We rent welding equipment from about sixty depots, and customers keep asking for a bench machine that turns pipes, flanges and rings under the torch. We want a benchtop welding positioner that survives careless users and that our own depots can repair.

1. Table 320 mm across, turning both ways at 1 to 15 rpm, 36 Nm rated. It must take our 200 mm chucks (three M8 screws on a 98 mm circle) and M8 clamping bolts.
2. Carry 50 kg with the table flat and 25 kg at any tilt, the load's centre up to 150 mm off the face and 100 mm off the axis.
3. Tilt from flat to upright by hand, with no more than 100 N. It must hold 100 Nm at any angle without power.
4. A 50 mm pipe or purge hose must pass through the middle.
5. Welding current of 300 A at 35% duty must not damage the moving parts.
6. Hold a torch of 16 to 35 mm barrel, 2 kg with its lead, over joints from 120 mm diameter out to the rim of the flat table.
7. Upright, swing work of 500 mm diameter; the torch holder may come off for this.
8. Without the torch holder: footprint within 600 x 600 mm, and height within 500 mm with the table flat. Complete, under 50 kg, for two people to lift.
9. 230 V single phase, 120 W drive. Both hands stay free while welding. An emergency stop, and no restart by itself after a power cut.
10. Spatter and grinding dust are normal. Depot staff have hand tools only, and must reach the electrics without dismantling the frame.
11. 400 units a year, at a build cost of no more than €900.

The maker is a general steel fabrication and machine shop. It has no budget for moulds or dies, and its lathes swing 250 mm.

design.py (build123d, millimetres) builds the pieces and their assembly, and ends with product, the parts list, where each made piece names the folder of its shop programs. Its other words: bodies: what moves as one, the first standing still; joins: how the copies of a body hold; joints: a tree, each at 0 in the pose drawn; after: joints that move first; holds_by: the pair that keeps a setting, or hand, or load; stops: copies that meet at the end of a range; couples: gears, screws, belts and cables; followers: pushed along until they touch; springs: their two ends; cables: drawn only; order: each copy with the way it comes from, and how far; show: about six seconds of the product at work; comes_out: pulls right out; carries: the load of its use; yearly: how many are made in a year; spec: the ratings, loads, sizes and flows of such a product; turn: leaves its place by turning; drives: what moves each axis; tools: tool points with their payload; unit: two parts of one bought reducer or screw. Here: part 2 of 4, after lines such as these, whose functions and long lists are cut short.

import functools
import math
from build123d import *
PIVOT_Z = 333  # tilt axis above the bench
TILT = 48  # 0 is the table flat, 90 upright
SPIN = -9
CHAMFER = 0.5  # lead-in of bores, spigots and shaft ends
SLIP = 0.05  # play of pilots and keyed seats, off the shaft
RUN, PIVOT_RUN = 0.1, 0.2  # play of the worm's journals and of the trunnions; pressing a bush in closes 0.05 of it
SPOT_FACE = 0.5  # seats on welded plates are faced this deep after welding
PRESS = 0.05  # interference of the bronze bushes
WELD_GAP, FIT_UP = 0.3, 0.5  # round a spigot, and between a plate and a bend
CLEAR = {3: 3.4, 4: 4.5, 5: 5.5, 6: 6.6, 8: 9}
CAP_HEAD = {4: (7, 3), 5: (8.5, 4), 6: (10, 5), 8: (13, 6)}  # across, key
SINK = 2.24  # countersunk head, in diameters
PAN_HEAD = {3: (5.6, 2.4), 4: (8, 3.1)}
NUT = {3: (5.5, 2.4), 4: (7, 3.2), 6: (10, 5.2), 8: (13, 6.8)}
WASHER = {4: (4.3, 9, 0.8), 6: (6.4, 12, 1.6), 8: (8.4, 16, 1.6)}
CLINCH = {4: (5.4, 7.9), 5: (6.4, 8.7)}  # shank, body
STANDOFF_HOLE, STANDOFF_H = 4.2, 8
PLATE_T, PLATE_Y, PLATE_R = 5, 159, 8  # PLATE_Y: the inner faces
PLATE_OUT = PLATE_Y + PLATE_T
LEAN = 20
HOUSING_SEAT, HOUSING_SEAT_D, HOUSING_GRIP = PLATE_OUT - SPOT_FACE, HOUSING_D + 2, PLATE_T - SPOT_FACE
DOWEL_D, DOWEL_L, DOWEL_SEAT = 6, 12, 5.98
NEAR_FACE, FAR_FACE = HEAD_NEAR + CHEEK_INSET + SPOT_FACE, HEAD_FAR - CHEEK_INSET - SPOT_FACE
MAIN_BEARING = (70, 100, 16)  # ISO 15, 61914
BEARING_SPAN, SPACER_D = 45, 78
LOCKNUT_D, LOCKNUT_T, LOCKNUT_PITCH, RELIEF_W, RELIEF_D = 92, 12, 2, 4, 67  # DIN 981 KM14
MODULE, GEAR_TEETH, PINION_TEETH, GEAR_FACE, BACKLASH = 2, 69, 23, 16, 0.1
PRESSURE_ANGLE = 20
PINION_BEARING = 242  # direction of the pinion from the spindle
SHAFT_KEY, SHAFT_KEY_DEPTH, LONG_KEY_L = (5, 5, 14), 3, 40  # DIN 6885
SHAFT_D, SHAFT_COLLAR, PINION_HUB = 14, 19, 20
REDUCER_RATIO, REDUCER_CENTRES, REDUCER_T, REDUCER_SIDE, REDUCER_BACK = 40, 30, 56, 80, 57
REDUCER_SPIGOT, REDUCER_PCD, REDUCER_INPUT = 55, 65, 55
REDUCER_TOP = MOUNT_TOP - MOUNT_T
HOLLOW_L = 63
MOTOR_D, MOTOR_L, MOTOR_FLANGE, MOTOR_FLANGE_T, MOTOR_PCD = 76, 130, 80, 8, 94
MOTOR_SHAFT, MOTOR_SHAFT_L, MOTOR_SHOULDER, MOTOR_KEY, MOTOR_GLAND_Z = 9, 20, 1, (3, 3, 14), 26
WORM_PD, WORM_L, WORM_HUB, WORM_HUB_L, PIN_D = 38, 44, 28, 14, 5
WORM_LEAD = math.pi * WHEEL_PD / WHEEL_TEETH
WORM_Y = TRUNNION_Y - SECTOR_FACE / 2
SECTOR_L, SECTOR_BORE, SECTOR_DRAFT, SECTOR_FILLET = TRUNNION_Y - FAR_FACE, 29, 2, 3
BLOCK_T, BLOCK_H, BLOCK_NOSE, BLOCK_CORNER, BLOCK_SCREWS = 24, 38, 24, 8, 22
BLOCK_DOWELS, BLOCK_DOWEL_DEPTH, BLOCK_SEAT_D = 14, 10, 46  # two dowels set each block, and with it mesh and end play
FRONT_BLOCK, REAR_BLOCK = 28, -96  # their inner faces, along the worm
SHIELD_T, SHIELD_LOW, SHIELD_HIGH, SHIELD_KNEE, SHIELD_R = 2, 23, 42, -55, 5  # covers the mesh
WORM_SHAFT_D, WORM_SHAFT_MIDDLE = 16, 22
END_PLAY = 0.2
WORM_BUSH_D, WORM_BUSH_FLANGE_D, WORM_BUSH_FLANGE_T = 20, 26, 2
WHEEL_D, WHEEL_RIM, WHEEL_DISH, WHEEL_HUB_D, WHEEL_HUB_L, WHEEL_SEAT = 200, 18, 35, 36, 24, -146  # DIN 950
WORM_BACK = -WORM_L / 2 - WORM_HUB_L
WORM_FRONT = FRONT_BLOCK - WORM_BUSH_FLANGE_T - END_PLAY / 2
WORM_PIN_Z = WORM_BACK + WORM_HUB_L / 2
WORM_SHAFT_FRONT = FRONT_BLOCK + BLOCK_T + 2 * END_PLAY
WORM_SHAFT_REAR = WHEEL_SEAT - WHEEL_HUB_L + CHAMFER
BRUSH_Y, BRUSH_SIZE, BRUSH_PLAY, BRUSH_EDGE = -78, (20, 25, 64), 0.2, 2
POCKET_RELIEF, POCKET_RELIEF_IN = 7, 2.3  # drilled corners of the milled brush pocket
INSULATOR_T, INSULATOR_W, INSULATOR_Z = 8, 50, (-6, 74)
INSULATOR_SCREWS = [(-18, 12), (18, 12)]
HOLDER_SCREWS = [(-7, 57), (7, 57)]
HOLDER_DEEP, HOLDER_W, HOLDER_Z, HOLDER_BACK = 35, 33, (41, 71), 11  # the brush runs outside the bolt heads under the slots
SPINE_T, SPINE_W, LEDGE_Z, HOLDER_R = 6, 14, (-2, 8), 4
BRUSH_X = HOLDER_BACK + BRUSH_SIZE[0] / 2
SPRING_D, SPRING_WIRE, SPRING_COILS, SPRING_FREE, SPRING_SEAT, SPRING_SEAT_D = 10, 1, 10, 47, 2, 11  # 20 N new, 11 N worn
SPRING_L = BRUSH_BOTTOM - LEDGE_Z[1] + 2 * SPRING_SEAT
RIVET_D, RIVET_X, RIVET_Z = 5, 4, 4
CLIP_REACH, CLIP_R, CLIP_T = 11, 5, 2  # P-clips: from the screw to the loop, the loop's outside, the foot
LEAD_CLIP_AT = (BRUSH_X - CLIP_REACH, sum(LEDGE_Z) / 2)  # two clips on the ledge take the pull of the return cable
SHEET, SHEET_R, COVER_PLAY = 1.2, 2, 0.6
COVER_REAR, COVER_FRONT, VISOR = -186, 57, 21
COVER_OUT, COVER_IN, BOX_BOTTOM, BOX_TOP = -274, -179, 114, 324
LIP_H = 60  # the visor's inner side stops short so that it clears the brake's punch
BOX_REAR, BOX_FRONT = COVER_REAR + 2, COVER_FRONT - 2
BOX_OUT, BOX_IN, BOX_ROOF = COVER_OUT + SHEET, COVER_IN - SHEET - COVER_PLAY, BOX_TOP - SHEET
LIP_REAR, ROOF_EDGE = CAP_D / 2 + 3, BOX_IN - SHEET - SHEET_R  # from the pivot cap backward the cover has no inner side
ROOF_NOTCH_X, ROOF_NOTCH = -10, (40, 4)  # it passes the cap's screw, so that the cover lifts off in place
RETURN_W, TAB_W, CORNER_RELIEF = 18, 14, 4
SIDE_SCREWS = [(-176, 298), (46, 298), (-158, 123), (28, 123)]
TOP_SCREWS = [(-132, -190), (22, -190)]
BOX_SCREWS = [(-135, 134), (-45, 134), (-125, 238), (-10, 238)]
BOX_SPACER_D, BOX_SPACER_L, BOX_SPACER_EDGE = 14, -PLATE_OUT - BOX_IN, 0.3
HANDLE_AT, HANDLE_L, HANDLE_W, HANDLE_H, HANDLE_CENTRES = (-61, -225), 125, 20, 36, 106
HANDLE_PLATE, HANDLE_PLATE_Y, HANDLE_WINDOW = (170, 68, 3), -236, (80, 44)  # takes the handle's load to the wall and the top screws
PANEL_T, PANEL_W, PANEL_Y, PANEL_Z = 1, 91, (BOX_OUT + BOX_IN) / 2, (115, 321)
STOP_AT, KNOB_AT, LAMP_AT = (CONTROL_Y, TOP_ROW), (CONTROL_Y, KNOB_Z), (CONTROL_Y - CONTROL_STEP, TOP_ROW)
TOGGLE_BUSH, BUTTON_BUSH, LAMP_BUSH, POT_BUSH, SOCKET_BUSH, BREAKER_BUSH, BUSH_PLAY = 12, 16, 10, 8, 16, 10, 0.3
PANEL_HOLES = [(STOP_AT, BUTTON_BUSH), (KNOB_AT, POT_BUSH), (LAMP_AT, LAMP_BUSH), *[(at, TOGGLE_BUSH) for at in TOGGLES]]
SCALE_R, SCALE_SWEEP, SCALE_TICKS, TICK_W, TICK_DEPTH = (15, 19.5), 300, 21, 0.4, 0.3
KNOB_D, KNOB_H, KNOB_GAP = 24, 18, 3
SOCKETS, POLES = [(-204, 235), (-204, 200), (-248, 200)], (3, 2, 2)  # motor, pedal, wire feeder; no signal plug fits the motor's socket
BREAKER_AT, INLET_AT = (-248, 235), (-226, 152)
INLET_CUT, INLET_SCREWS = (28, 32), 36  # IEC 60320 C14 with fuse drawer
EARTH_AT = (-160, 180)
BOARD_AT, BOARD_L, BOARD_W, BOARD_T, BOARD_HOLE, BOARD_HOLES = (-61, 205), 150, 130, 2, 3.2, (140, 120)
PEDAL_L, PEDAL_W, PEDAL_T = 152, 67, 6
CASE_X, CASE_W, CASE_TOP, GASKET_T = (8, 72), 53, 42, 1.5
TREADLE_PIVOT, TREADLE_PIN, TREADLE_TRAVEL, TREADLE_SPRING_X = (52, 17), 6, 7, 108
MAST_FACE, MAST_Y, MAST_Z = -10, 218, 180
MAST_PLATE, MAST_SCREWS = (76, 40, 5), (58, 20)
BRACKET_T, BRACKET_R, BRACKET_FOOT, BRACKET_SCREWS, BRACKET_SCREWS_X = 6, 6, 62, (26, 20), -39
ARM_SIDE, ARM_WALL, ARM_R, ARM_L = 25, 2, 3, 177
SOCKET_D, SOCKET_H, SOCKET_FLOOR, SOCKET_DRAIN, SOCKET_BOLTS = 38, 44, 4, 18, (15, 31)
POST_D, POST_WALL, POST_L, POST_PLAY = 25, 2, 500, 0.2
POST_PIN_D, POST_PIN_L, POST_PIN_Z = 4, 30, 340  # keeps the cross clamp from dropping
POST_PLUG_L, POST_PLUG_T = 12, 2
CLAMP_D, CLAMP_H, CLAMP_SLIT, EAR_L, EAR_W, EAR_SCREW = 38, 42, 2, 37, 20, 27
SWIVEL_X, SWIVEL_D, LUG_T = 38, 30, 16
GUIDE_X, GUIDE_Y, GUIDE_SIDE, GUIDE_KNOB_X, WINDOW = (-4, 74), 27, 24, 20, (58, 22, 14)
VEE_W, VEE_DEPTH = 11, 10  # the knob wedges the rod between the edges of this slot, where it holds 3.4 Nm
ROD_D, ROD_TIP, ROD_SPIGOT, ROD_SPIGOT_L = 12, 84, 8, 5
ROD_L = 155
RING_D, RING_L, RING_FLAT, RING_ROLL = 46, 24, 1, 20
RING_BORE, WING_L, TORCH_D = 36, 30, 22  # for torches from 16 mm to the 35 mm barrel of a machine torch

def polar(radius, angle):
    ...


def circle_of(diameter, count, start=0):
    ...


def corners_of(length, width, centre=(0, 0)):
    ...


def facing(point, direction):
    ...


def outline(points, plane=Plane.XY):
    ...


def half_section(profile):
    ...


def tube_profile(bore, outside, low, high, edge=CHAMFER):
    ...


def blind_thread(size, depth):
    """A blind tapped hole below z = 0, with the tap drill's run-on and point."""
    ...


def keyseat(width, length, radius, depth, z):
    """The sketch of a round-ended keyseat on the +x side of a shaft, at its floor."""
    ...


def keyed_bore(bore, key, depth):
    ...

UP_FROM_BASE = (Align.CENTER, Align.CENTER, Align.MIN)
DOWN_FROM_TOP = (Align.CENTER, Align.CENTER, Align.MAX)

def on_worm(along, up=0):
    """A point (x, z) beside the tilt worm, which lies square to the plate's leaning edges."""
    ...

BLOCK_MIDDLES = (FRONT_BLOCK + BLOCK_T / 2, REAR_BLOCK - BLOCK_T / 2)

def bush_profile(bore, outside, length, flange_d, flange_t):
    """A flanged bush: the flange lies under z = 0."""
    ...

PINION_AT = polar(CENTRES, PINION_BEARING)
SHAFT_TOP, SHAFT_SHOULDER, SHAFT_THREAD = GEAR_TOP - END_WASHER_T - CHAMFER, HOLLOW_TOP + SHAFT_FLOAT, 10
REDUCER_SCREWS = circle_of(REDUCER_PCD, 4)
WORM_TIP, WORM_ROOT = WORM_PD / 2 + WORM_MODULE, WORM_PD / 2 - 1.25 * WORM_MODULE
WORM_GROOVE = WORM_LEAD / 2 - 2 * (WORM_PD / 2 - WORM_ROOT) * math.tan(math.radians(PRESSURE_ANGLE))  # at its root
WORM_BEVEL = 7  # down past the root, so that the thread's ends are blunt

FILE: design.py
WORM_BLANK = [(WORM_SHAFT_D / 2, WORM_BACK, CHAMFER), (WORM_HUB / 2, WORM_BACK, CHAMFER), (WORM_HUB / 2, -WORM_L / 2), (WORM_TIP, -WORM_L / 2, WORM_BEVEL), (WORM_TIP, WORM_L / 2, WORM_BEVEL),
              (WORM_BUSH_FLANGE_D / 2, WORM_L / 2), (WORM_BUSH_FLANGE_D / 2, WORM_FRONT), (WORM_SHAFT_D / 2, WORM_FRONT, CHAMFER)]


def make_worm():
    mouth = WORM_GROOVE / 2 + (WORM_TIP + 1 - WORM_ROOT) * math.tan(math.radians(PRESSURE_ANGLE))
    gap = half_section([(WORM_ROOT, -WORM_GROOVE / 2), (WORM_TIP + 1, -mouth), (WORM_TIP + 1, mouth), (WORM_ROOT, WORM_GROOVE / 2)])
    with BuildLine() as lead:
        Helix(WORM_LEAD, WORM_LEAD, WORM_PD / 2)
    with BuildPart() as turn:
        sweep(gap, lead.line, is_frenet=True)
    with BuildPart() as worm:
        revolve(half_section(WORM_BLANK), Axis.Z)
        for k in range(-3, 3):
            with Locations((0, 0, k * WORM_LEAD)):
                add(turn.part, mode=Mode.SUBTRACT)
        with Locations(facing((0, 0, WORM_PIN_Z), (1, 0, 0))):
            Hole(PIN_D / 2)
    return worm.part


WHEEL_KEY_Z = WHEEL_SEAT - SHAFT_KEY[2] / 2 - 2
REAR_SHOULDER = REAR_BLOCK + WORM_BUSH_FLANGE_T + END_PLAY / 2
WORM_SHAFT = [(0, WORM_SHAFT_REAR), ((SHAFT_D - SLIP) / 2, WORM_SHAFT_REAR, CHAMFER), ((SHAFT_D - SLIP) / 2, WHEEL_SEAT), ((WORM_SHAFT_D - RUN) / 2, WHEEL_SEAT, 0.3),
              ((WORM_SHAFT_D - RUN) / 2, REAR_SHOULDER), (WORM_SHAFT_MIDDLE / 2, REAR_SHOULDER), (WORM_SHAFT_MIDDLE / 2, WORM_BACK), ((WORM_SHAFT_D - RUN) / 2, WORM_BACK),
              ((WORM_SHAFT_D - RUN) / 2, WORM_SHAFT_FRONT, CHAMFER), (0, WORM_SHAFT_FRONT)]


def make_worm_shaft():
    with BuildPart() as shaft:
        revolve(half_section(WORM_SHAFT), Axis.Z)
        extrude(keyseat(SHAFT_KEY[0], SHAFT_KEY[2], SHAFT_D / 2, SHAFT_KEY_DEPTH, WHEEL_KEY_Z), SHAFT_KEY[1], mode=Mode.SUBTRACT)
        with Locations(facing((0, 0, WORM_PIN_Z), (1, 0, 0))):
            Hole(PIN_D / 2)
        with Locations(facing((0, 0, WORM_SHAFT_FRONT), (0, 0, 1)), facing((0, 0, WORM_SHAFT_REAR), (0, 0, -1))):
            add(blind_thread(5, SHAFT_THREAD), mode=Mode.SUBTRACT)
    return shaft.part


BLOCK_BASE, BLOCK_THREAD, NOSE_THREAD = PLATE_Y + SPOT_FACE - WORM_Y, 12, 8


def make_worm_block():
    with BuildPart() as block:
        with BuildSketch() as face:
            with Locations((0, BLOCK_BASE)):
                Rectangle(BLOCK_H, BLOCK_BASE + BLOCK_NOSE, align=(Align.CENTER, Align.MAX))
            chamfer(face.vertices().group_by(Axis.Y)[0], BLOCK_CORNER)
        extrude(amount=BLOCK_T / 2, both=True)
        Hole(WORM_BUSH_D / 2)
        chamfer(block.edges().filter_by(GeomType.CIRCLE), CHAMFER)
        with Locations(*[facing((side * BLOCK_SCREWS / 2, BLOCK_BASE, 0), (0, 1, 0)) for side in (-1, 1)]):
            add(blind_thread(8, BLOCK_THREAD), mode=Mode.SUBTRACT)
        with Locations(*[facing((0, BLOCK_BASE, side * BLOCK_DOWELS / 2), (0, 1, 0)) for side in (-1, 1)]):
            Hole(DOWEL_SEAT / 2, BLOCK_DOWEL_DEPTH)
        with Locations(facing((0, -BLOCK_NOSE, 0), (0, -1, 0))):
            add(blind_thread(4, NOSE_THREAD), mode=Mode.SUBTRACT)
    return block.part


def make_worm_shield():
    """It lies with the worm along x and the sector toward +y."""
    back, front, half = REAR_BLOCK - BLOCK_T, FRONT_BLOCK + BLOCK_T, BLOCK_H / 2 - BLOCK_CORNER
    with BuildPart() as shield:
        with BuildSketch() as face:
            add(outline([(back, -half), (SHIELD_KNEE, -SHIELD_LOW), (FRONT_BLOCK, -SHIELD_LOW), (front, -half), (front, half), (FRONT_BLOCK, SHIELD_HIGH), (SHIELD_KNEE, SHIELD_HIGH), (back, half)]))
            fillet(face.vertices(), SHIELD_R)
        extrude(amount=SHIELD_T, dir=(0, 0, 1))
        with Locations(*[(along, 0) for along in BLOCK_MIDDLES]):
            Hole((CLEAR[4] + FIT_UP) / 2)
    return shield.part


WORM_BUSH = bush_profile(WORM_SHAFT_D, WORM_BUSH_D, BLOCK_T, WORM_BUSH_FLANGE_D, WORM_BUSH_FLANGE_T)


def make_worm_bush():
    with BuildPart() as bush:
        revolve(half_section(WORM_BUSH), Axis.Z)
    return bush.part


# ================================================================ earth brush
def make_insulator():
    low, high = INSULATOR_Z
    with BuildPart() as plate:
        with BuildSketch():
            with Locations((0, (low + high) / 2)):
                RectangleRounded(INSULATOR_W, high - low, 2)
        extrude(amount=INSULATOR_T)
        with Locations(*INSULATOR_SCREWS):
            Hole(CLEAR[4] / 2)
        with Locations(*[facing((x, y, 0), (0, 0, -1)) for x, y in HOLDER_SCREWS]):
            CounterSinkHole(CLEAR[5] / 2, SINK * 5 / 2, counter_sink_angle=90)
    return plate.part


def holder_side():
    """The holder seen along the tilt axis: box, spine and the ledge that the spring stands on."""
    ledge = BRUSH_X + SPINE_W / 2 + 3
    with BuildSketch() as side:
        add(outline([(0, LEDGE_Z[0]), (ledge, LEDGE_Z[0]), (ledge, LEDGE_Z[1]), (SPINE_T, LEDGE_Z[1]), (SPINE_T, HOLDER_Z[0]), (HOLDER_DEEP, HOLDER_Z[0]), (HOLDER_DEEP, HOLDER_Z[1]), (0, HOLDER_Z[1])]))
        fillet(side.vertices().filter_by_position(Axis.X, SPINE_T - 1, SPINE_T + 1), HOLDER_R + CHAMFER)
    return side.sketch


POCKET, POCKET_DEPTH = [side + BRUSH_PLAY for side in BRUSH_SIZE[:2]], HOLDER_Z[1] - HOLDER_Z[0] + HOLDER_R + 1
POCKET_CORNERS = corners_of(*[side - 2 * POCKET_RELIEF_IN for side in POCKET], (BRUSH_X, 0))


def make_brush_holder():
    with BuildPart() as holder:
        extrude(Plane.XZ * holder_side(), SPINE_W / 2, both=True)
        with Locations((HOLDER_DEEP / 2, 0, HOLDER_Z[0])):
            Box(HOLDER_DEEP, HOLDER_W, HOLDER_Z[1] - HOLDER_Z[0], align=UP_FROM_BASE)
        with Locations((BRUSH_X, 0, HOLDER_Z[1])):
            Box(*POCKET, POCKET_DEPTH, align=DOWN_FROM_TOP, mode=Mode.SUBTRACT)
        with Locations(*[(x, y, HOLDER_Z[1]) for x, y in POCKET_CORNERS]):
            Hole(POCKET_RELIEF / 2, POCKET_DEPTH)
        with Locations(facing((LEAD_CLIP_AT[0], 0, LEAD_CLIP_AT[1]), (0, 1, 0))):
            Hole(4 / 2)
        with Locations((BRUSH_X, 0, LEDGE_Z[1] - SPRING_SEAT)):
            Cylinder(SPRING_SEAT_D / 2, SPRING_SEAT + 1, align=UP_FROM_BASE, mode=Mode.SUBTRACT)
        with Locations(*[facing((0, y, z), (-1, 0, 0)) for y, z in HOLDER_SCREWS]):
            Hole(5 / 2, HOLDER_BACK)
    return holder.part


def make_brush_spring():
    with BuildPart() as spring:
        Cylinder(SPRING_D / 2, SPRING_L, align=UP_FROM_BASE)
        Hole(SPRING_D / 2 - SPRING_WIRE)
    return spring.part


# ================================================================ control box, built in the frame's directions
def folded(points, plane):
    """The section of a folded sheet, from the corners of its middle line."""
    with BuildSketch(plane) as sheet:
        with BuildLine():
            FilletPolyline(*points, radius=SHEET_R + SHEET / 2)
        trace(line_width=SHEET)
    return sheet.sketch


WALL_Z = (BOX_BOTTOM + CORNER_RELIEF, BOX_ROOF - CORNER_RELIEF)
FLANGE_X = (BOX_REAR + CORNER_RELIEF, BOX_FRONT - CORNER_RELIEF)
REAR_HOLES = [*[(at, SOCKET_BUSH) for at in SOCKETS], (BREAKER_AT, BREAKER_BUSH)]
INLET_HOLES = [(INLET_AT[0] + side * INLET_SCREWS / 2, INLET_AT[1]) for side in (-1, 1)]
STANDOFFS = corners_of(*BOARD_HOLES, BOARD_AT)


def make_box_chassis():
    t = SHEET / 2
    rear, front, inner, outer, bottom, roof = BOX_REAR + t, BOX_FRONT - t, BOX_IN - t, BOX_OUT + t, BOX_BOTTOM + t, BOX_ROOF - t
    with BuildPart() as box:
        walls = [(BOX_REAR + RETURN_W, outer), (rear, outer), (rear, inner), (front, inner), (front, outer), (BOX_FRONT - RETURN_W, outer)]
        extrude(folded(walls, Plane.XY.offset(WALL_Z[0])), WALL_Z[1] - WALL_Z[0], dir=(0, 0, 1))
        floor = [(BOX_OUT + CORNER_RELIEF, bottom), (inner, bottom), (inner, roof), (BOX_IN - RETURN_W, roof)]
        extrude(folded(floor, Plane.YZ.offset(FLANGE_X[0])), FLANGE_X[1] - FLANGE_X[0], dir=(1, 0, 0))
        tab = [(BOX_OUT + RETURN_W, bottom), (outer, bottom), (outer, BOX_BOTTOM + RETURN_W)]
        for x, _ in SIDE_SCREWS[2:]:
            extrude(folded(tab, Plane.YZ.offset(x)), TAB_W / 2, both=True)
        inside = BOX_IN - CORNER_RELIEF  # sealant fills the notched inner corners and the slots beside the tabs; foam in the cover's bend closes the upper outer corners
        for end, lip in ((rear, BOX_REAR + RETURN_W), (front, BOX_FRONT - RETURN_W)):  # the end walls reach to the floor and the cover
            for low, high in ((BOX_BOTTOM + SHEET + FIT_UP, WALL_Z[0]), (WALL_Z[1], BOX_ROOF - SHEET_R - FIT_UP)):
                extrude(folded([(lip, outer), (end, outer), (end, inside)], Plane.XY.offset(low)), high - low, dir=(0, 0, 1))
            with Locations((end, inside, BOX_ROOF - FIT_UP)):
                Box(SHEET, inside - BOX_OUT - CORNER_RELIEF, CORNER_RELIEF, align=(Align.CENTER, Align.MAX, Align.MAX))
        with BuildSketch(Plane.XY.offset(BOX_BOTTOM)):  # the floor reaches under the end walls and out to the cover
            with Locations((BOX_REAR, BOX_OUT + FIT_UP)):
                Rectangle(BOX_FRONT - BOX_REAR, inside - BOX_OUT - FIT_UP, align=Align.MIN)
            with Locations(*[(x, BOX_OUT) for x, _ in SIDE_SCREWS[2:]]):
                Rectangle(TAB_W + 2, CORNER_RELIEF, align=(Align.CENTER, Align.MIN), mode=Mode.SUBTRACT)
        extrude(amount=SHEET)
        with BuildSketch(Plane.XZ.offset(-BOX_IN)):
            for points, d in ((BOX_SCREWS, CLINCH[5][0]), (STANDOFFS, STANDOFF_HOLE), ([EARTH_AT], 4)):
                with Locations(*points):
                    Circle(d / 2)
        extrude(amount=SHEET, mode=Mode.SUBTRACT)
        with BuildSketch(Plane.YZ.offset(BOX_FRONT - SHEET)):
            for at, d in PANEL_HOLES:
                with Locations(at):
                    Circle((d + BUSH_PLAY) / 2)
        extrude(amount=SHEET, mode=Mode.SUBTRACT)
        with BuildSketch(Plane.YZ.offset(BOX_REAR)):
            for at, d in REAR_HOLES:
                with Locations(at):
                    Circle((d + BUSH_PLAY) / 2)
            with Locations(INLET_AT):
                RectangleRounded(*INLET_CUT, 1)
            with Locations(*INLET_HOLES):
                Circle(CLEAR[3] / 2)
        extrude(amount=SHEET, mode=Mode.SUBTRACT)
        with Locations(*[facing((x, BOX_OUT, z), (0, -1, 0)) for x, z in SIDE_SCREWS], *[(x, y, BOX_ROOF) for x, y in TOP_SCREWS]):
            Hole(CLINCH[4][0] / 2, SHEET)
    return box.part


HANDLE_HOLES = [(HANDLE_AT[0] + side * HANDLE_CENTRES / 2, HANDLE_AT[1]) for side in (-1, 1)]


def visor_edge(z):
    return COVER_FRONT + VISOR * min((z - BOX_BOTTOM) / (BOX_TOP - SHEET - SHEET_R - BOX_BOTTOM), 1)


def make_box_cover():
    t, shoulder = SHEET / 2, BOX_TOP - SHEET - SHEET_R
    with BuildPart() as cover:
        sheet = [(COVER_OUT + t, BOX_BOTTOM), (COVER_OUT + t, BOX_TOP - t), (COVER_IN - t, BOX_TOP - t), (COVER_IN - t, BOX_TOP - LIP_H)]
        extrude(folded(sheet, Plane.YZ.offset(COVER_REAR)), COVER_FRONT + VISOR - COVER_REAR, dir=(1, 0, 0))
        extrude(outline([(COVER_FRONT, BOX_BOTTOM), (COVER_FRONT + VISOR, BOX_BOTTOM), (visor_edge(shoulder), shoulder)], Plane.XZ), -COVER_OUT, dir=(0, -1, 0), mode=Mode.SUBTRACT)
        with Locations((COVER_REAR, ROOF_EDGE, BOX_TOP)):
            Box(LIP_REAR - COVER_REAR, RETURN_W, LIP_H, align=(Align.MIN, Align.MIN, Align.MAX), mode=Mode.SUBTRACT)
        with Locations((ROOF_NOTCH_X, ROOF_EDGE, BOX_TOP)):
            Box(*ROOF_NOTCH, SHEET, align=(Align.CENTER, Align.MAX, Align.MAX), mode=Mode.SUBTRACT)
        with Locations(*[facing((x, COVER_OUT, z), (0, -1, 0)) for x, z in SIDE_SCREWS], *[(x, y, BOX_TOP) for x, y in TOP_SCREWS]):
            Hole(CLEAR[4] / 2, SHEET)
        with Locations(*[(x, y, BOX_TOP) for x, y in HANDLE_HOLES]):
            Hole(CLEAR[6] / 2, SHEET)
        with Locations((*HANDLE_AT, BOX_TOP)):  # earth stud, flush under the paint
            Hole(4 / 2, SHEET)
    return cover.part


def make_handle_plate():
    length, width, thickness = HANDLE_PLATE
    with BuildPart() as plate:
        with BuildSketch():
            with Locations((HANDLE_AT[0], HANDLE_PLATE_Y)):
                RectangleRounded(length, width, 5)
                RectangleRounded(*HANDLE_WINDOW, 5, mode=Mode.SUBTRACT)
        extrude(amount=thickness)
        with Locations(*HANDLE_HOLES):
            Hole(CLEAR[6] / 2)
    return plate.part


TICKS = [90 - SCALE_SWEEP / 2 + k * SCALE_SWEEP / (SCALE_TICKS - 1) for k in range(SCALE_TICKS)]


def make_panel():
    with BuildPart() as panel:
        with BuildSketch():
            with Locations((PANEL_Y, sum(PANEL_Z) / 2)):
                RectangleRounded(PANEL_W, PANEL_Z[1] - PANEL_Z[0], 1)
            for at, d in PANEL_HOLES:
                with Locations(at):
                    Circle((d + BUSH_PLAY) / 2, mode=Mode.SUBTRACT)
        extrude(amount=PANEL_T)
        with BuildSketch(Plane.XY.offset(PANEL_T)):
            with Locations(*[Pos(KNOB_AT) * Rot(0, 0, angle) * Pos(sum(SCALE_R) / 2, 0) for angle in TICKS]):
                Rectangle(SCALE_R[1] - SCALE_R[0], TICK_W)
        extrude(amount=-TICK_DEPTH, mode=Mode.SUBTRACT)
    return panel.part


BOX_SPACER = tube_profile(CLEAR[5], BOX_SPACER_D, 0, BOX_SPACER_L, BOX_SPACER_EDGE)


def make_box_spacer():
    with BuildPart() as spacer:
        revolve(half_section(BOX_SPACER), Axis.Z)
    return spacer.part


def make_speed_board():
    with BuildPart() as board:
        with BuildSketch():
            Rectangle(BOARD_L, BOARD_W)
            with Locations(*corners_of(*BOARD_HOLES)):
                Circle(BOARD_HOLE / 2, mode=Mode.SUBTRACT)
        extrude(amount=BOARD_T)
    return board.part


# ================================================================ torch mast
BRACKET_LEG = MAST_Y + MAST_PLATE[0] / 2 - PLATE_OUT
BRACKET_FOOT_HOLES = corners_of(*BRACKET_SCREWS, (BRACKET_SCREWS_X, 0))
BRACKET_LEG_HOLES = [(0, y, z) for z, y in corners_of(*MAST_SCREWS, (MAST_Y - PLATE_OUT, 0))]


def make_mast_bracket():
    """Its foot lies on z = 0, and the mast bolts to its face x = 0."""
    t = BRACKET_T / 2
    with BuildPart() as bracket:
        with BuildSketch(Plane.XZ):
            with BuildLine():
                FilletPolyline((-BRACKET_FOOT, t), (-t, t), (-t, BRACKET_LEG), radius=BRACKET_R + t)
            trace(line_width=BRACKET_T)
        extrude(amount=MAST_PLATE[1] / 2, both=True)
        with Locations(*BRACKET_FOOT_HOLES):
            Hole(CLEAR[6] / 2)
        with Locations(*[facing(at, (1, 0, 0)) for at in BRACKET_LEG_HOLES]):
            Hole(6 / 2, BRACKET_T)
    return bracket.part


def make_mast_plate():
    with BuildPart() as plate:
        with BuildSketch():
            RectangleRounded(*MAST_PLATE[:2], 2)
            with Locations(*corners_of(*MAST_SCREWS)):
                Circle(CLEAR[6] / 2, mode=Mode.SUBTRACT)
        extrude(amount=MAST_PLATE[2])
    return plate.part


ARM_VENT, ARM_VENT_X = 4, 30  # underneath


def make_mast_arm():
    with BuildPart() as arm:
        with BuildSketch(Plane.YZ):
            RectangleRounded(ARM_SIDE, ARM_SIDE, ARM_R)
            RectangleRounded(ARM_SIDE - 2 * ARM_WALL, ARM_SIDE - 2 * ARM_WALL, ARM_R - ARM_WALL, mode=Mode.SUBTRACT)
        extrude(amount=ARM_L - ARM_SIDE / 2 - 1)
        with Locations((ARM_L, 0)):
            Cylinder(SOCKET_D / 2, ARM_SIDE, mode=Mode.SUBTRACT)
        with Locations((ARM_VENT_X, 0, 0)):
            Cylinder(ARM_VENT / 2, ARM_SIDE, align=DOWN_FROM_TOP, mode=Mode.SUBTRACT)
    return arm.part


MAST_SOCKET = [(SOCKET_DRAIN / 2, 0), (SOCKET_D / 2, 0, 1), (SOCKET_D / 2, SOCKET_H, 1), ((POST_D + POST_PLAY) / 2, SOCKET_H, CHAMFER),
               ((POST_D + POST_PLAY) / 2, SOCKET_FLOOR), (SOCKET_DRAIN / 2, SOCKET_FLOOR)]


def make_mast_socket():
    with BuildPart() as socket:
        revolve(half_section(MAST_SOCKET), Axis.Z)
        with Locations(*[facing((0, 0, z), (-1, 0, 0)) for z in SOCKET_BOLTS]):
            Cylinder(6 / 2, SOCKET_D, align=UP_FROM_BASE, mode=Mode.SUBTRACT)
    return socket.part


def make_post():
    with BuildPart() as post:
        Cylinder(POST_D / 2, POST_L, align=UP_FROM_BASE)
        Hole(POST_D / 2 - POST_WALL)
        with Locations(facing((0, 0, POST_PIN_Z - SOCKET_FLOOR), (1, 0, 0))):
            Hole(POST_PIN_D / 2)
    return post.part


CLAMP_BORE, ROD_BORE, INSIDE_R, WINDOW_R = POST_D + POST_PLAY, ROD_D + POST_PLAY, 6.5, 3.5
NUT_POCKET, NUT_POCKET_DEPTH = (NUT[8][0] + 0.3, 20), 2.5  # keeps the nut from turning with the knob


def clamp_outline(with_lug):
    with BuildSketch() as shape:
        Circle(CLAMP_D / 2)
        Rectangle(EAR_L, EAR_W, align=(Align.MAX, Align.CENTER))
        if with_lug:
            with Locations((SWIVEL_X / 2, 0)):
                SlotCenterToCenter(SWIVEL_X, SWIVEL_D)
        fillet([v for v in shape.vertices() if abs(math.hypot(v.X, v.Y) - CLAMP_D / 2) < 0.01 and abs(v.Y) > 1], INSIDE_R)
        fillet(shape.vertices().group_by(Axis.X)[0], 2)
    return shape.sketch


def nut_pocket():
    with BuildSketch(Plane.XZ.offset(EAR_W / 2)) as pocket:
        with Locations((-EAR_SCREW, CLAMP_H / 2)):
            RectangleRounded(*NUT_POCKET, WINDOW_R)
    return pocket.sketch


def make_cross_clamp():
    with BuildPart() as clamp:
        extrude(clamp_outline(False), CLAMP_H, dir=(0, 0, 1))
        extrude(clamp_outline(True), LUG_T, dir=(0, 0, 1))
        Hole(CLAMP_BORE / 2)
        with Locations((SWIVEL_X, 0)):
            Hole(WASHER[8][0] / 2)
        with Locations(facing((-EAR_SCREW, 0, CLAMP_H / 2), (0, 1, 0))):
            Hole(CLEAR[8] / 2)
        extrude(nut_pocket(), -NUT_POCKET_DEPTH, mode=Mode.SUBTRACT)
        Box(EAR_L, CLAMP_SLIT, CLAMP_H, align=(Align.MAX, Align.CENTER, Align.MIN), mode=Mode.SUBTRACT)
    return clamp.part


def swivel_outline():
    near, far = GUIDE_Y - GUIDE_SIDE / 2, GUIDE_Y + GUIDE_SIDE / 2
    with BuildSketch() as shape:
        Circle(SWIVEL_D / 2)
        add(outline([(GUIDE_X[0], far), (GUIDE_X[0], 0), polar(SWIVEL_D / 2, -60), (GUIDE_X[1] / 2 + SWIVEL_D / 4, near), (GUIDE_X[1], near), (GUIDE_X[1], far)]))
        fillet([v for v in shape.vertices() if 1 < v.Y < near + 1 and v.X < GUIDE_X[1] - 1], INSIDE_R)
        fillet([v for v in shape.vertices() if v.Y > far - 1 or v.X > GUIDE_X[1] - 1], 2)
    return shape.sketch


def make_swivel_block():
    with BuildPart() as block:
        extrude(swivel_outline(), GUIDE_SIDE, dir=(0, 0, 1))
        Hole(8 / 2)
        with Locations(facing((0, GUIDE_Y, GUIDE_SIDE / 2), (1, 0, 0))):
            Hole(ROD_BORE / 2)
        with Locations((sum(GUIDE_X) / 2, GUIDE_Y, 0)):
            Box(GUIDE_X[1] - GUIDE_X[0], VEE_W, VEE_DEPTH, align=UP_FROM_BASE, mode=Mode.SUBTRACT)
        with Locations((GUIDE_KNOB_X, GUIDE_Y, GUIDE_SIDE)):
            Hole(6 / 2, GUIDE_SIDE / 2)
        with BuildSketch(Plane.XZ):
            with Locations((WINDOW[0], GUIDE_SIDE / 2)):
                RectangleRounded(WINDOW[1], WINDOW[2], WINDOW_R)
        extrude(amount=-GUIDE_Y - GUIDE_SIDE, mode=Mode.SUBTRACT)
    return block.part


SHORT_ARM = [(0, -ROD_L), (ROD_D / 2, -ROD_L, 1), (ROD_D / 2, 0), (ROD_SPIGOT / 2 - SLIP, 0), (ROD_SPIGOT / 2 - SLIP, ROD_SPIGOT_L - 1, CHAMFER), (0, ROD_SPIGOT_L - 1)]


def make_short_arm():
    with BuildPart() as arm:
        revolve(half_section(SHORT_ARM), Axis.Z)
    return arm.part


TORCH_RING = tube_profile(RING_BORE, RING_D, -RING_L / 2, RING_L / 2, 1)


def make_torch_clamp():
    with BuildPart() as ring:
        revolve(half_section(TORCH_RING), Axis.Z)
        with Locations(facing((0, 0, 0), (-1, 0, 0))):
            Cylinder(ROD_SPIGOT / 2, RING_D, align=UP_FROM_BASE, mode=Mode.SUBTRACT)
        with Locations(facing((RING_FLAT - RING_D / 2, 0, 0), (-1, 0, 0))):
            Cylinder((ROD_D + 1) / 2, RING_D, align=UP_FROM_BASE, mode=Mode.SUBTRACT)
        with Locations(facing((0, 0, 0), (0, 1, 0))):
            Cylinder(6 / 2, RING_D, align=UP_FROM_BASE, mode=Mode.SUBTRACT)
    return ring.part


# ================================================================ bought: fasteners, keys and bearings
def shank(size, length, top=0):
    tip = min(0.6, 0.12 * size)
    return [(size / 2, top), (size / 2, -length, tip), (0, -length)]


def hex_socket(key, z):
    with BuildSketch(Plane.XY.offset(z)) as socket:
        RegularPolygon(key / 2, 6, major_radius=False)
    return socket.sketch


def make_cap_screw(size, length):
    head, key = CAP_HEAD[size]
    with BuildPart() as screw:
        revolve(half_section([(0, size), (head / 2, size, size / 12), (head / 2, 0), *shank(size, length)]), Axis.Z)
        extrude(hex_socket(key, size), -0.55 * size, mode=Mode.SUBTRACT)
    return screw.part


def make_button_screw(size, length):
    head, high = 1.75 * size, 0.55 * size
    with BuildPart() as screw:
        revolve(half_section([(0, high), (0.22 * head, high), (0.4 * head, 0.6 * high), (head / 2, 0.15 * high), (head / 2, 0), *shank(size, length)]), Axis.Z)
        extrude(hex_socket(CAP_HEAD[size][1] - 1, high), -0.6 * high, mode=Mode.SUBTRACT)
    return screw.part


def make_sunk_screw(size, length):
    head = SINK * size
    with BuildPart() as screw:
        revolve(half_section([(0, 0), (head / 2, 0), *shank(size, length, (size - head) / 2)]), Axis.Z)
        extrude(hex_socket(0.62 * size, 0), -0.44 * size, mode=Mode.SUBTRACT)
    return screw.part


def make_pan_screw(size, length):
    head, high = PAN_HEAD[size]
    with BuildPart() as screw:
        revolve(half_section([(0, high), (0.3 * head, high), (head / 2, 0.45 * high), (head / 2, 0), *shank(size, length)]), Axis.Z)
        with BuildSketch(Plane.XY.offset(high)):
            for angle in (0, 90):
                Rectangle(head / 2, size / 5, rotation=angle)
        extrude(amount=-0.55 * high, mode=Mode.SUBTRACT)
    return screw.part


def make_hex_bolt(size, length):
    with BuildPart() as bolt:
        extrude(hex_socket(NUT[size][0], 0), 2 * size / 3)
        revolve(half_section([(0, 0), *shank(size, length)]), Axis.Z)
    return bolt.part


def make_nut(size, flats=None, high=None):
    flats, high = (flats, high) if flats else NUT[size]
    with BuildPart() as nut:
        extrude(hex_socket(flats, 0), high)
        revolve(half_section([(size / 2, 0), (0.6 * flats, 0, high / 4), (0.6 * flats, high, high / 4), (size / 2, high)]), Axis.Z, mode=Mode.INTERSECT)
    return nut.part


def make_washer(bore, outside, thick):
    with BuildPart() as washer:
        Cylinder(outside / 2, thick, align=UP_FROM_BASE)
        Hole(bore / 2)
    return washer.part


def make_pin(d, length):
    with BuildPart() as pin:
        revolve(half_section([(0, 0), (d / 2, 0, d / 10), (d / 2, length, d / 10), (0, length)]), Axis.Z)
    return pin.part


def make_spring_pin(d, length):
    with BuildPart() as pin:
        Cylinder(d / 2, length)
        Hole(0.3 * d)
    return pin.part


def make_key(width, high, length):
    with BuildPart() as key:
        extrude(keyseat(width, length, 0, 0, 0), high)
    return key.part


def make_clinch_nut(size):
    neck, body = (d / 2 for d in CLINCH[size])
    with BuildPart() as nut:
        revolve(half_section([(size / 2, -0.9), (neck, -0.9), (neck, 0), (body, 0), (body, 2), (size / 2, 2)]), Axis.Z)
    return nut.part


def make_standoff():
    with BuildPart() as standoff:
        Cylinder(STANDOFF_HOLE / 2, STANDOFF_H, align=UP_FROM_BASE)
        Hole(3 / 2)
    return standoff.part


def make_earth_stud():
    with BuildPart() as stud:
        revolve(half_section([(0, 0), (2, 0), (2, 12, 0.5), (0, 12)]), Axis.Z)
    return stud.part

def make_earth_tag():
    with BuildPart() as tag:
        Cylinder(4.5, 0.8, align=UP_FROM_BASE)
        Box(14, 5, 0.8, align=(Align.MIN, Align.CENTER, Align.MIN))
        Hole(WASHER[4][0] / 2)
    return tag.part


def make_bearing_ring(size, outer):
    """One ring of a sealed ball bearing; the outer one carries balls and seals, and the balls run in the inner one's groove."""
    bore, outside, width = size
    inner, rim = bore / 2 + 0.16 * (outside - bore), outside / 2 - 0.14 * (outside - bore)
    groove = [(inner, width / 4), (inner - 0.05 * (outside - bore), width / 2), (inner, 3 * width / 4)]
    with BuildPart() as ring:
        if outer:
            revolve(half_section([(inner + 0.1, 0.3), (rim, 0.3), (rim, 0), (outside / 2, 0, 0.3), (outside / 2, width, 0.3), (rim, width), (rim, width - 0.3), (inner + 0.1, width - 0.3),
                                  *[(r + 0.1, z) for r, z in groove[::-1]]]), Axis.Z)
        else:
            revolve(half_section([(bore / 2, 0, 0.3), (inner, 0), *groove, (inner, width), (bore / 2, width, 0.3)]), Axis.Z)
    return ring.part


def make_locknut():
    with BuildPart() as nut:
        revolve(half_section([(MAIN_BEARING[0] / 2, 0), (SPACER_D / 2, 0), (LOCKNUT_D / 2, -3), (LOCKNUT_D / 2, -LOCKNUT_T, 1), (MAIN_BEARING[0] / 2, -LOCKNUT_T)]), Axis.Z)
        with PolarLocations(LOCKNUT_D / 2, 4):
            Box(7, 8, 2 * LOCKNUT_T, mode=Mode.SUBTRACT)
    return nut.part


# ================================================================ bought: reducer, motor, handwheel, brush
REDUCER_WHEEL_R, REDUCER_WORM_R, REDUCER_HUB_R, REDUCER_THREAD = 22, 7.5, 12.5, 11
INPUT_R = 9


def make_reducer_case():
    middle, half = -REDUCER_T / 2, REDUCER_SIDE / 2
    with BuildPart() as case:
        with BuildSketch():
            with Locations(((half - REDUCER_BACK) / 2, 0)):
                RectangleRounded(half + REDUCER_BACK, REDUCER_SIDE, 14)
        extrude(amount=-REDUCER_T)
        with Locations(*[(half, 0, middle + k * 9) for k in range(-2, 3)], *[(-REDUCER_BACK, 0, middle + k * 9) for k in range(-2, 3)]):
            Box(6, REDUCER_SIDE, 4, mode=Mode.SUBTRACT)  # cooling ribs
        with Locations((0, 0, middle)):
            Cylinder(REDUCER_SPIGOT / 2, REDUCER_T + 5)
        with Locations(Pos(-REDUCER_CENTRES, 0, middle) * Rot(-90, 0, 0)):
            Cylinder(24, REDUCER_INPUT, align=UP_FROM_BASE)
            with Locations((0, 0, REDUCER_INPUT)):
                Box(MOTOR_FLANGE, MOTOR_FLANGE, MOTOR_FLANGE_T, align=DOWN_FROM_TOP)
                with Locations(*circle_of(MOTOR_PCD, 4, 45)):
                    Hole(5 / 2, MOTOR_FLANGE_T)
            with Locations((0, 0, 6 - half)):
                Cylinder(INPUT_R + 0.1, REDUCER_INPUT + half, align=UP_FROM_BASE, mode=Mode.SUBTRACT)
        with Locations((0, 0, middle)):
            Cylinder(REDUCER_WHEEL_R + 2, 22, mode=Mode.SUBTRACT)
        Hole(REDUCER_HUB_R + 0.05)
        with Locations(*REDUCER_SCREWS):
            Hole(6 / 2, REDUCER_THREAD)
    return case.part


def make_reducer_wheel():
    with BuildPart() as wheel:
        Cylinder(REDUCER_HUB_R, HOLLOW_L)
        Cylinder(REDUCER_WHEEL_R, 16)
        Cylinder(REDUCER_HUB_R + 4, 21.8)
        extrude(keyed_bore(SHAFT_D, SHAFT_KEY, SHAFT_KEY_DEPTH), REDUCER_T, both=True, mode=Mode.SUBTRACT)
    return wheel.part


def make_reducer_worm():
    back, front = 6.1 - REDUCER_SIDE / 2, REDUCER_INPUT - MOTOR_SHOULDER
    with BuildPart() as worm:
        revolve(half_section([(0, back), (INPUT_R, back), (INPUT_R, -20), (REDUCER_WORM_R, -20), (REDUCER_WORM_R, 20), (INPUT_R, 20), (INPUT_R, front), (0, front)]), Axis.Z)
        extrude(Pos(0, 0, front) * keyed_bore(MOTOR_SHAFT, MOTOR_KEY, 1.8), -MOTOR_SHAFT_L, mode=Mode.SUBTRACT)
    return worm.part


ARMATURE_R = 24


def make_motor():
    r = MOTOR_D / 2
    with BuildPart() as motor:
        with BuildSketch():
            RectangleRounded(MOTOR_FLANGE, MOTOR_FLANGE, 6)
            with Locations(*circle_of(MOTOR_PCD, 4, 45)):
                Circle(CLEAR[5] / 2, mode=Mode.SUBTRACT)
        extrude(amount=MOTOR_FLANGE_T)
        revolve(half_section([(0, 0), (r, 0), (r, MOTOR_L - 30), (r + 1, MOTOR_L - 30), (r + 1, MOTOR_L, 5), (0, MOTOR_L)]), Axis.Z)
        with Locations(facing((0, 0, MOTOR_L - 17), (1, 0, 0))):
            Cylinder(8, MOTOR_D + 8)  # brush caps
        with Locations(facing((0, 0, MOTOR_GLAND_Z), (0, 1, 0))):
            Cylinder(7.5, r + 14, align=UP_FROM_BASE)  # cable gland
        revolve(half_section([(0, 0), (6.05, 0), (6.05, 12), (ARMATURE_R + 0.5, 12), (ARMATURE_R + 0.5, MOTOR_L - 12), (6.05, MOTOR_L - 12), (6.05, MOTOR_L - 4), (0, MOTOR_L - 4)]), Axis.Z, mode=Mode.SUBTRACT)
    return motor.part


def make_motor_rotor():
    r = (MOTOR_SHAFT - 0.02) / 2
    with BuildPart() as rotor:
        revolve(half_section([(0, -MOTOR_SHAFT_L), (r, -MOTOR_SHAFT_L, CHAMFER), (r, -MOTOR_SHOULDER), (6, -MOTOR_SHOULDER), (6, 12.1), (9, 12.1), (9, 18), (ARMATURE_R, 24), (ARMATURE_R, MOTOR_L - 38), (12, MOTOR_L - 30),
                              (12, MOTOR_L - 12.1), (6, MOTOR_L - 12.1), (6, MOTOR_L - 5), (0, MOTOR_L - 5)]), Axis.Z)
        extrude(keyseat(MOTOR_KEY[0], MOTOR_KEY[2], MOTOR_SHAFT / 2, 1.8, -MOTOR_SHAFT_L / 2), MOTOR_KEY[1], mode=Mode.SUBTRACT)
    return rotor.part


def make_handwheel():
    rim, hub = (WHEEL_D - WHEEL_RIM) / 2, WHEEL_HUB_D / 2
    with BuildPart() as wheel:
        Cylinder(hub, WHEEL_HUB_L, align=DOWN_FROM_TOP)
        with Locations((0, 0, -WHEEL_DISH)):
            Torus(rim, WHEEL_RIM / 2)
        for angle in (0, 120, 240):
            spoke = Plane.XZ.rotated((0, 0, angle))
            extrude(outline([(hub - 4, -5), (rim, 4 - WHEEL_DISH), (rim, -4 - WHEEL_DISH), (hub - 4, -18)], spoke), 6, both=True)
        with Locations((rim, 0, -WHEEL_DISH)):
            with BuildPart(mode=Mode.PRIVATE) as grip:
                revolve(half_section([(0, 0), (6, 0), (6, -18), (10, -46), (11, -58), (8.5, -68), (4, -72), (0, -72)]), Axis.Z)
            add(grip.part)
        extrude(keyed_bore(SHAFT_D, SHAFT_KEY, SHAFT_KEY_DEPTH), -WHEEL_HUB_L, mode=Mode.SUBTRACT)
    return wheel.part


def make_carbon_brush():
    with BuildPart() as brush:
        Box(*BRUSH_SIZE, align=UP_FROM_BASE)
        chamfer(brush.edges().filter_by(Axis.Z), BRUSH_EDGE)
        Cylinder(SPRING_SEAT_D / 2, SPRING_SEAT, align=UP_FROM_BASE, mode=Mode.SUBTRACT)
        with Locations(*[facing((x, side * BRUSH_SIZE[1] / 2, RIVET_Z), (0, side, 0)) for x in (-RIVET_X, RIVET_X) for side in (-1, 1)]):  # the leads' rivets, sunk flush
            Cylinder(RIVET_D / 2 + 0.5, 1, align=DOWN_FROM_TOP, mode=Mode.SUBTRACT)
            Cylinder(RIVET_D / 2, 1, align=DOWN_FROM_TOP)
    return brush.part


def make_brush_lug():
    with BuildPart() as lug:
        with BuildSketch():
            SlotOverall(16, 7, rotation=90)
        extrude(amount=-13)
        with BuildSketch(Plane.YZ):
            with Locations((0, -23)):
                SlotOverall(28, 19, rotation=90)
            with Locations((0, -27)):
                Circle(10.5 / 2, mode=Mode.SUBTRACT)  # M10, for the welder's return lead
        extrude(amount=1.25, both=True)
    return lug.part


# ================================================================ bought: control box fittings (z = 0 is the outer face of the sheet or panel)
FRONT_GRIP = SHEET + PANEL_T


def make_handle():
    half, leg = HANDLE_L / 2, HANDLE_L - HANDLE_CENTRES
    with BuildPart() as handle:
        with BuildSketch(Plane.XZ) as side:
            add(outline([(-half, 0), (leg - half, 0), (leg - half, HANDLE_H - 7), (half - leg, HANDLE_H - 7), (half - leg, 0), (half, 0), (half, 15), (half - 15, HANDLE_H), (15 - half, HANDLE_H), (-half, 15)]))
            fillet(side.vertices().filter_by_position(Axis.Y, 1, HANDLE_H + 1), 3)
        extrude(amount=HANDLE_W / 2, both=True)
        chamfer(handle.edges().filter_by_position(Axis.Z, 1, HANDLE_H + 1).filter_by(lambda e: abs(e.center().Y) > HANDLE_W / 2 - 0.1), 1.5)
        with Locations(*[(side * HANDLE_CENTRES / 2, 0, HANDLE_H) for side in (-1, 1)]):
            CounterBoreHole(CLEAR[6] / 2, 6, HANDLE_H - 8)
    return handle.part


def make_toggle():
    with BuildPart() as switch:
        with Locations((0, 0, -FRONT_GRIP)):
            Box(18, 29, 20, align=DOWN_FROM_TOP)
            Cylinder(TOGGLE_BUSH / 2, FRONT_GRIP + 8, align=UP_FROM_BASE)
        with Locations(*[(x, y, -FRONT_GRIP - 20) for x in (-5, 5) for y in (-10, 0, 10)]):
            Box(4.8, 0.8, 7, align=DOWN_FROM_TOP)
        with Locations(Pos(0, 0, 5) * Rot(9, 0, 0)):
            Cone(1.9, 2.8, 17, align=UP_FROM_BASE)
            with Locations((0, 0, 17)):
                Sphere(2.9)
    return switch.part


def make_stop_switch():
    with BuildPart() as switch:
        revolve(half_section([(0, -32), (7.4, -32), (7.4, -13), (BUTTON_BUSH / 2, -13), (BUTTON_BUSH / 2, 0), (10, 0), (10, 8, 1), (5.1, 8), (5.1, 0), (0, 0)]), Axis.Z)
        with Locations((-4, 0, -32), (4, 0, -32)):
            Box(0.8, 2.8, 7, align=DOWN_FROM_TOP)
    return switch.part


def make_stop_mushroom():
    with BuildPart() as button:
        revolve(half_section([(0, 4), (5, 4), (5, 11), (12.5, 11, 1), (12.5, 19), (10.5, 21), (6, 22), (0, 22.3)]), Axis.Z)
        with Locations((0, 0, 15.5)):
            with PolarLocations(13.2, 16):
                Cylinder(1.2, 9, mode=Mode.SUBTRACT)
    return button.part


def make_lamp():
    with BuildPart() as lamp:
        revolve(half_section([(0, -22), (4.4, -22), (4.4, -10), (LAMP_BUSH / 2, -10), (LAMP_BUSH / 2, 0), (6.5, 0), (6.5, 2), (5.8, 2), (5.8, 9, 2), (0, 9.5)]), Axis.Z)
        with Locations((-2.5, 0, -22), (2.5, 0, -22)):
            Box(0.6, 2.8, 6, align=DOWN_FROM_TOP)
    return lamp.part


def make_potentiometer():
    with BuildPart() as pot:
        revolve(half_section([(0, -FRONT_GRIP - 12), (12, -FRONT_GRIP - 12, 1), (12, -FRONT_GRIP), (POT_BUSH / 2, -FRONT_GRIP), (POT_BUSH / 2, 5), (3.05, 5), (3.05, -FRONT_GRIP - 6), (0, -FRONT_GRIP - 6)]), Axis.Z)
        with Locations(*[(x, -14, -FRONT_GRIP - 5) for x in (-6, 0, 6)]):
            Box(2.5, 10, 0.6)
    return pot.part


def make_potentiometer_shaft():
    with BuildPart() as shaft:
        revolve(half_section([(0, -FRONT_GRIP - 5.9), (3, -FRONT_GRIP - 5.9), (3, 16, CHAMFER), (0, 16)]), Axis.Z)
        with Locations((0, -1.5, 8)):
            Box(6, 3, 8, align=(Align.CENTER, Align.MAX, Align.MIN), mode=Mode.SUBTRACT)
    return shaft.part


def make_speed_knob():
    with BuildPart() as knob:
        revolve(half_section([(0, 8), (8, 8), (8, KNOB_GAP), (KNOB_D / 2 + 1, KNOB_GAP), (KNOB_D / 2 + 1, KNOB_GAP + 2), (KNOB_D / 2, KNOB_GAP + 3), (KNOB_D / 2 - 1, KNOB_GAP + KNOB_H, 1),
                              (8.5, KNOB_GAP + KNOB_H), (8.5, KNOB_GAP + KNOB_H - 1), (0, KNOB_GAP + KNOB_H - 1)]), Axis.Z)
        with Locations((0, 0, KNOB_GAP + 3)):
            with PolarLocations(KNOB_D / 2 + 1, 12):
                Cylinder(2.4, KNOB_H, align=UP_FROM_BASE, mode=Mode.SUBTRACT)
        with BuildSketch(Plane.XY.offset(8)):
            Circle(3)
            with Locations((0, -3)):
                Rectangle(6, 3, mode=Mode.SUBTRACT)
        extrude(amount=8, mode=Mode.SUBTRACT)
    return knob.part


def make_knob_cap():
    with BuildPart() as cap:
        revolve(half_section([(0, 0), (8.5, 0), (8.5, 1.3, 0.3), (0, 1.3)]), Axis.Z)
    return cap.part


def make_socket(poles):
    with BuildPart() as socket:
        revolve(half_section([(0, -SHEET - 3), (9.5, -SHEET - 3), (9.5, -SHEET), (SOCKET_BUSH / 2, -SHEET), (SOCKET_BUSH / 2, 11), (6.5, 11), (6.5, 2), (0, 2)]), Axis.Z)
        with Locations((0, 6.5, 2)):
            Box(2, 2, 9, align=UP_FROM_BASE)  # key
        with Locations(*[(x, y, -SHEET - 3) for x, y in circle_of(7, poles, 90)]):
            Cylinder(1.2, 6, align=DOWN_FROM_TOP)
    return socket.part


PLUG_L = 42


def make_plug():
    with BuildPart() as plug:
        revolve(half_section([(0, 2), (6.45, 2), (6.45, 11), (SOCKET_BUSH / 2, 11), (SOCKET_BUSH / 2, 5), (9.2, 5), (9.2, 14), (7.5, 14), (7.5, 30), (5.5, 35), (5.5, PLUG_L), (0, PLUG_L)]), Axis.Z)
        with Locations((0, 6.5, 2)):
            Box(2.2, 2.2, 9, align=UP_FROM_BASE, mode=Mode.SUBTRACT)
    return plug.part


def make_breaker():
    with BuildPart() as breaker:
        with Locations((0, 0, -SHEET)):
            Box(14, 28, 30, align=DOWN_FROM_TOP)
            Cylinder(BREAKER_BUSH / 2, 10, align=UP_FROM_BASE)
            Cylinder(3.2, 14, align=UP_FROM_BASE)
        with Locations((0, -8, -SHEET - 30), (0, 8, -SHEET - 30)):
            Box(6.3, 0.8, 8, align=DOWN_FROM_TOP)
    return breaker.part


def make_mains_inlet():
    with BuildPart() as inlet:
        with BuildSketch():
            RectangleRounded(INLET_SCREWS + 8, INLET_CUT[1] + 3, 4)
            with Locations((-INLET_SCREWS / 2, 0), (INLET_SCREWS / 2, 0)):
                Circle(CLEAR[3] / 2, mode=Mode.SUBTRACT)
        extrude(amount=3)
        with BuildSketch():
            RectangleRounded(INLET_CUT[0] - 0.6, INLET_CUT[1] - 0.6, 1.5)
        extrude(amount=-19)
        extrude(outline([(-12, -3), (12, -3), (12, 8), (7, 13), (-7, 13), (-12, 8)], Plane.XY.offset(3)), 17, dir=(0, 0, -1), mode=Mode.SUBTRACT)
        with Locations((0, -10, 3)):
            Box(23, 8, 1, align=UP_FROM_BASE)  # fuse drawer
        with Locations((-7, 3, -13), (7, 3, -13), (0, 7, -13)):
            Box(2, 4, 26)
    return inlet.part


def make_cable_clip(bore):
    with BuildPart() as clip:
        with BuildSketch(Plane.XZ):
            with Locations((CLIP_REACH, CLIP_R)):
                Circle(CLIP_R)
            add(outline([(-5, 0), (CLIP_REACH, 0), (CLIP_REACH, CLIP_T), (-5, CLIP_T)]))
            with Locations((CLIP_REACH, CLIP_R)):
                Circle(bore / 2, mode=Mode.SUBTRACT)
        extrude(amount=5, both=True)
        Hole(CLEAR[4] / 2)
    return clip.part


# ================================================================ bought: pedal, with its open end toward +x
def make_pedal_base():
    with BuildPart() as base:
        with BuildSketch():
            RectangleRounded(PEDAL_L, PEDAL_W, 6, align=(Align.MIN, Align.CENTER))
        extrude(amount=PEDAL_T)
        chamfer(base.edges().group_by(Axis.Z)[-1], 1)
        extrude(pedal_case(PEDAL_T), CASE_TOP - PEDAL_T)
        extrude(pedal_case(PEDAL_T, 4), CASE_TOP, mode=Mode.SUBTRACT)
        with Locations(facing((TREADLE_PIVOT[0], 0, TREADLE_PIVOT[1]), (0, 1, 0))):
            Cylinder(TREADLE_PIN / 2, PEDAL_W)
        with Locations((TREADLE_SPRING_X, 0, PEDAL_T)):
            Cylinder(11, 2.5, align=UP_FROM_BASE)
            Cylinder(5.5, 7, align=UP_FROM_BASE)
        with Locations(facing((CASE_X[0], 0, CASE_TOP - 11), (-1, 0, 0))):
            Cylinder(7, 14, align=UP_FROM_BASE)  # cable gland
    return base.part


def pedal_case(z, wall=0):
    with BuildSketch(Plane.XY.offset(z)) as case:
        with Locations((sum(CASE_X) / 2, 0)):
            RectangleRounded(CASE_X[1] - CASE_X[0] - 2 * wall, CASE_W - 2 * wall, 5 - wall)
    return case.sketch


def make_pedal_gasket():
    with BuildPart() as gasket:
        extrude(pedal_case(CASE_TOP), GASKET_T)
        extrude(pedal_case(CASE_TOP, 4), GASKET_T, mode=Mode.SUBTRACT)
    return gasket.part


def make_pedal_hood():
    low, (rear, front) = CASE_TOP + GASKET_T, CASE_X
    with BuildPart() as hood:
        extrude(pedal_case(low), 40)
        extrude(outline([(rear, low), (front + 1, low), (front + 1, 80), (rear + 7, 62), (rear, 50)], Plane.XZ), CASE_W, both=True, mode=Mode.INTERSECT)
        with BuildSketch(Plane.XZ):
            add(outline([(front - 12, 60), (front + 6, 60), (front + 14, 63), (front + 30, 83), (PEDAL_L, 95), (PEDAL_L - 3, 99), (front + 22, 87), (front - 12, 77)]))
        extrude(amount=CASE_W / 2 + 1, both=True)
        extrude(outline([(front, low), (PEDAL_L + 5, low), (PEDAL_L + 5, 96), (front + 24, 83), (front, 75)], Plane.XZ), CASE_W / 2 - 2, both=True, mode=Mode.SUBTRACT)
        extrude(pedal_case(low, 4), 12, mode=Mode.SUBTRACT)
    return hood.part


def make_pedal_treadle():
    x, z = TREADLE_PIVOT
    with BuildPart() as treadle:
        with BuildSketch(Plane.XZ):
            with Locations((x, z)):
                Circle(9.5)
            add(outline([(x - 11, z + 6), (x, z - 6), (x + 26, z + 3), (PEDAL_L, 30), (PEDAL_L, 36), (x + 27, 31), (x + 8, z + 8)]))
            with Locations((x, z)):
                Circle(TREADLE_PIN / 2 + 0.1, mode=Mode.SUBTRACT)
        extrude(amount=PEDAL_W / 2 - 1, both=True)
        Box(2 * CASE_X[1] + 6, CASE_W + 0.6, 2 * CASE_TOP, mode=Mode.SUBTRACT)
        extrude(outline([(x, 0), (PEDAL_L - 4, 0), (PEDAL_L - 4, 31), (TREADLE_SPRING_X + 12, 27), (x, 27)], Plane.XZ), CASE_W / 2, both=True, mode=Mode.SUBTRACT)
        with Locations((PEDAL_L, 0, 30)):
            Box(14, 18, 20, mode=Mode.SUBTRACT)
        slope = math.degrees(math.atan2(5, PEDAL_L - x - 27))
        with Locations(*[Pos(x + 27, 0, 31) * Rot(0, -slope, 0) * Pos(6 + 6 * k, 0, 0) for k in range(10)]):
            Box(2.5, PEDAL_W - 12, 1.6)  # tread ribs
    return treadle.part


def make_pedal_spring():
    with BuildPart() as spring:
        Cylinder(8, 27 - PEDAL_T - 2.5, align=UP_FROM_BASE)
        Hole(6.5)
    return spring.part


# ================================================================ bought: fittings of the torch holder
def make_star_knob(across, size, length, neck):
    """z = 0 is the hub's face, as for a screw."""
    with BuildPart() as knob:
        revolve(half_section([(0, neck + 13), (across / 2, neck + 13, 3), (across / 2, neck, 1.5), (7, neck), (7, 0), *shank(size, length)]), Axis.Z)
        with Locations((0, 0, neck)):
            with PolarLocations(0.66 * across, 8):
                Cylinder(0.2 * across, 13, align=UP_FROM_BASE, mode=Mode.SUBTRACT)
    return knob.part


def make_post_plug():
    bore = POST_D / 2 - POST_WALL
    with BuildPart() as plug:
        revolve(half_section([(0, POST_PLUG_T), (POST_D / 2 - SLIP, POST_PLUG_T, CHAMFER), (POST_D / 2 - SLIP, 0), (bore + PRESS, 0), (bore + PRESS, -POST_PLUG_L, 1),
                              (bore - 2, -POST_PLUG_L), (bore - 2, 0), (0, 0)]), Axis.Z)
    return plug.part


def make_drop_lever():
    with BuildPart() as lever:
        revolve(half_section([(0, 50), (4, 50), (4, 17), (5, 17), (5, 5), (8, 4), (8, 0), *shank(8, 30)]), Axis.Z)
        with Locations((0, 0, 52)):
            Sphere(7)
        with Locations(facing((0, 0, 12), (0, 1, 0))):
            Cylinder(1.5, 12)
    return lever.part


def make_wing_screw():
    with BuildPart() as screw:
        revolve(half_section([(0, 7), (4.5, 7), (5.5, 0), *shank(6, WING_L)]), Axis.Z)
        with BuildSketch(Plane.XZ) as wings:
            add(outline([(-4, 1), (4, 1), (14, 9), (12, 16), (6, 14), (2, 6), (-2, 6), (-6, 14), (-12, 16), (-14, 9)]))
            fillet(wings.vertices().filter_by_position(Axis.Y, 8, 17), 2.5)
        extrude(amount=1.2, both=True)
    return screw.part


# ================================================================ where the links stand
HEAD = Pos(0, 0, PIVOT_Z) * Rot(0, TILT, 0)
TABLE = HEAD * Rot(0, 0, SPIN)
GUARD = HEAD * Rot(0, 0, PINION_BEARING)
DRIVE = HEAD * Pos(PINION_AT)
PINION = DRIVE * Rot(0, 0, PINION_BEARING + 180 + 180 / PINION_TEETH - (SPIN - PINION_BEARING) * GEAR_TEETH / PINION_TEETH)
NEAR, FAR, FLIP = Rot(90, 0, 0), Rot(-90, 0, 0), Rot(180, 0, 0)  # z toward -y, +y and down
INPUT = DRIVE * Pos(-REDUCER_CENTRES, 0, REDUCER_TOP - REDUCER_T / 2) * FAR
MOTOR = INPUT * Pos(0, 0, REDUCER_INPUT)
NEAR_TRUNNION, SECTOR = HEAD * Pos(0, NEAR_FACE, 0) * NEAR, HEAD * Pos(0, FAR_FACE, 0) * FAR
FAR_TRUNNION = SECTOR * Pos(0, 0, SECTOR_L)
PIVOTS = [Pos(0, -HOUSING_SEAT, PIVOT_Z) * NEAR, Pos(0, HOUSING_SEAT, PIVOT_Z) * Rot(0, 0, 180) * NEAR]
WORM_AXIS = Pos(on_worm(0)[0], WORM_Y, on_worm(0)[1]) * Rot(0, 90 + LEAN, 0)
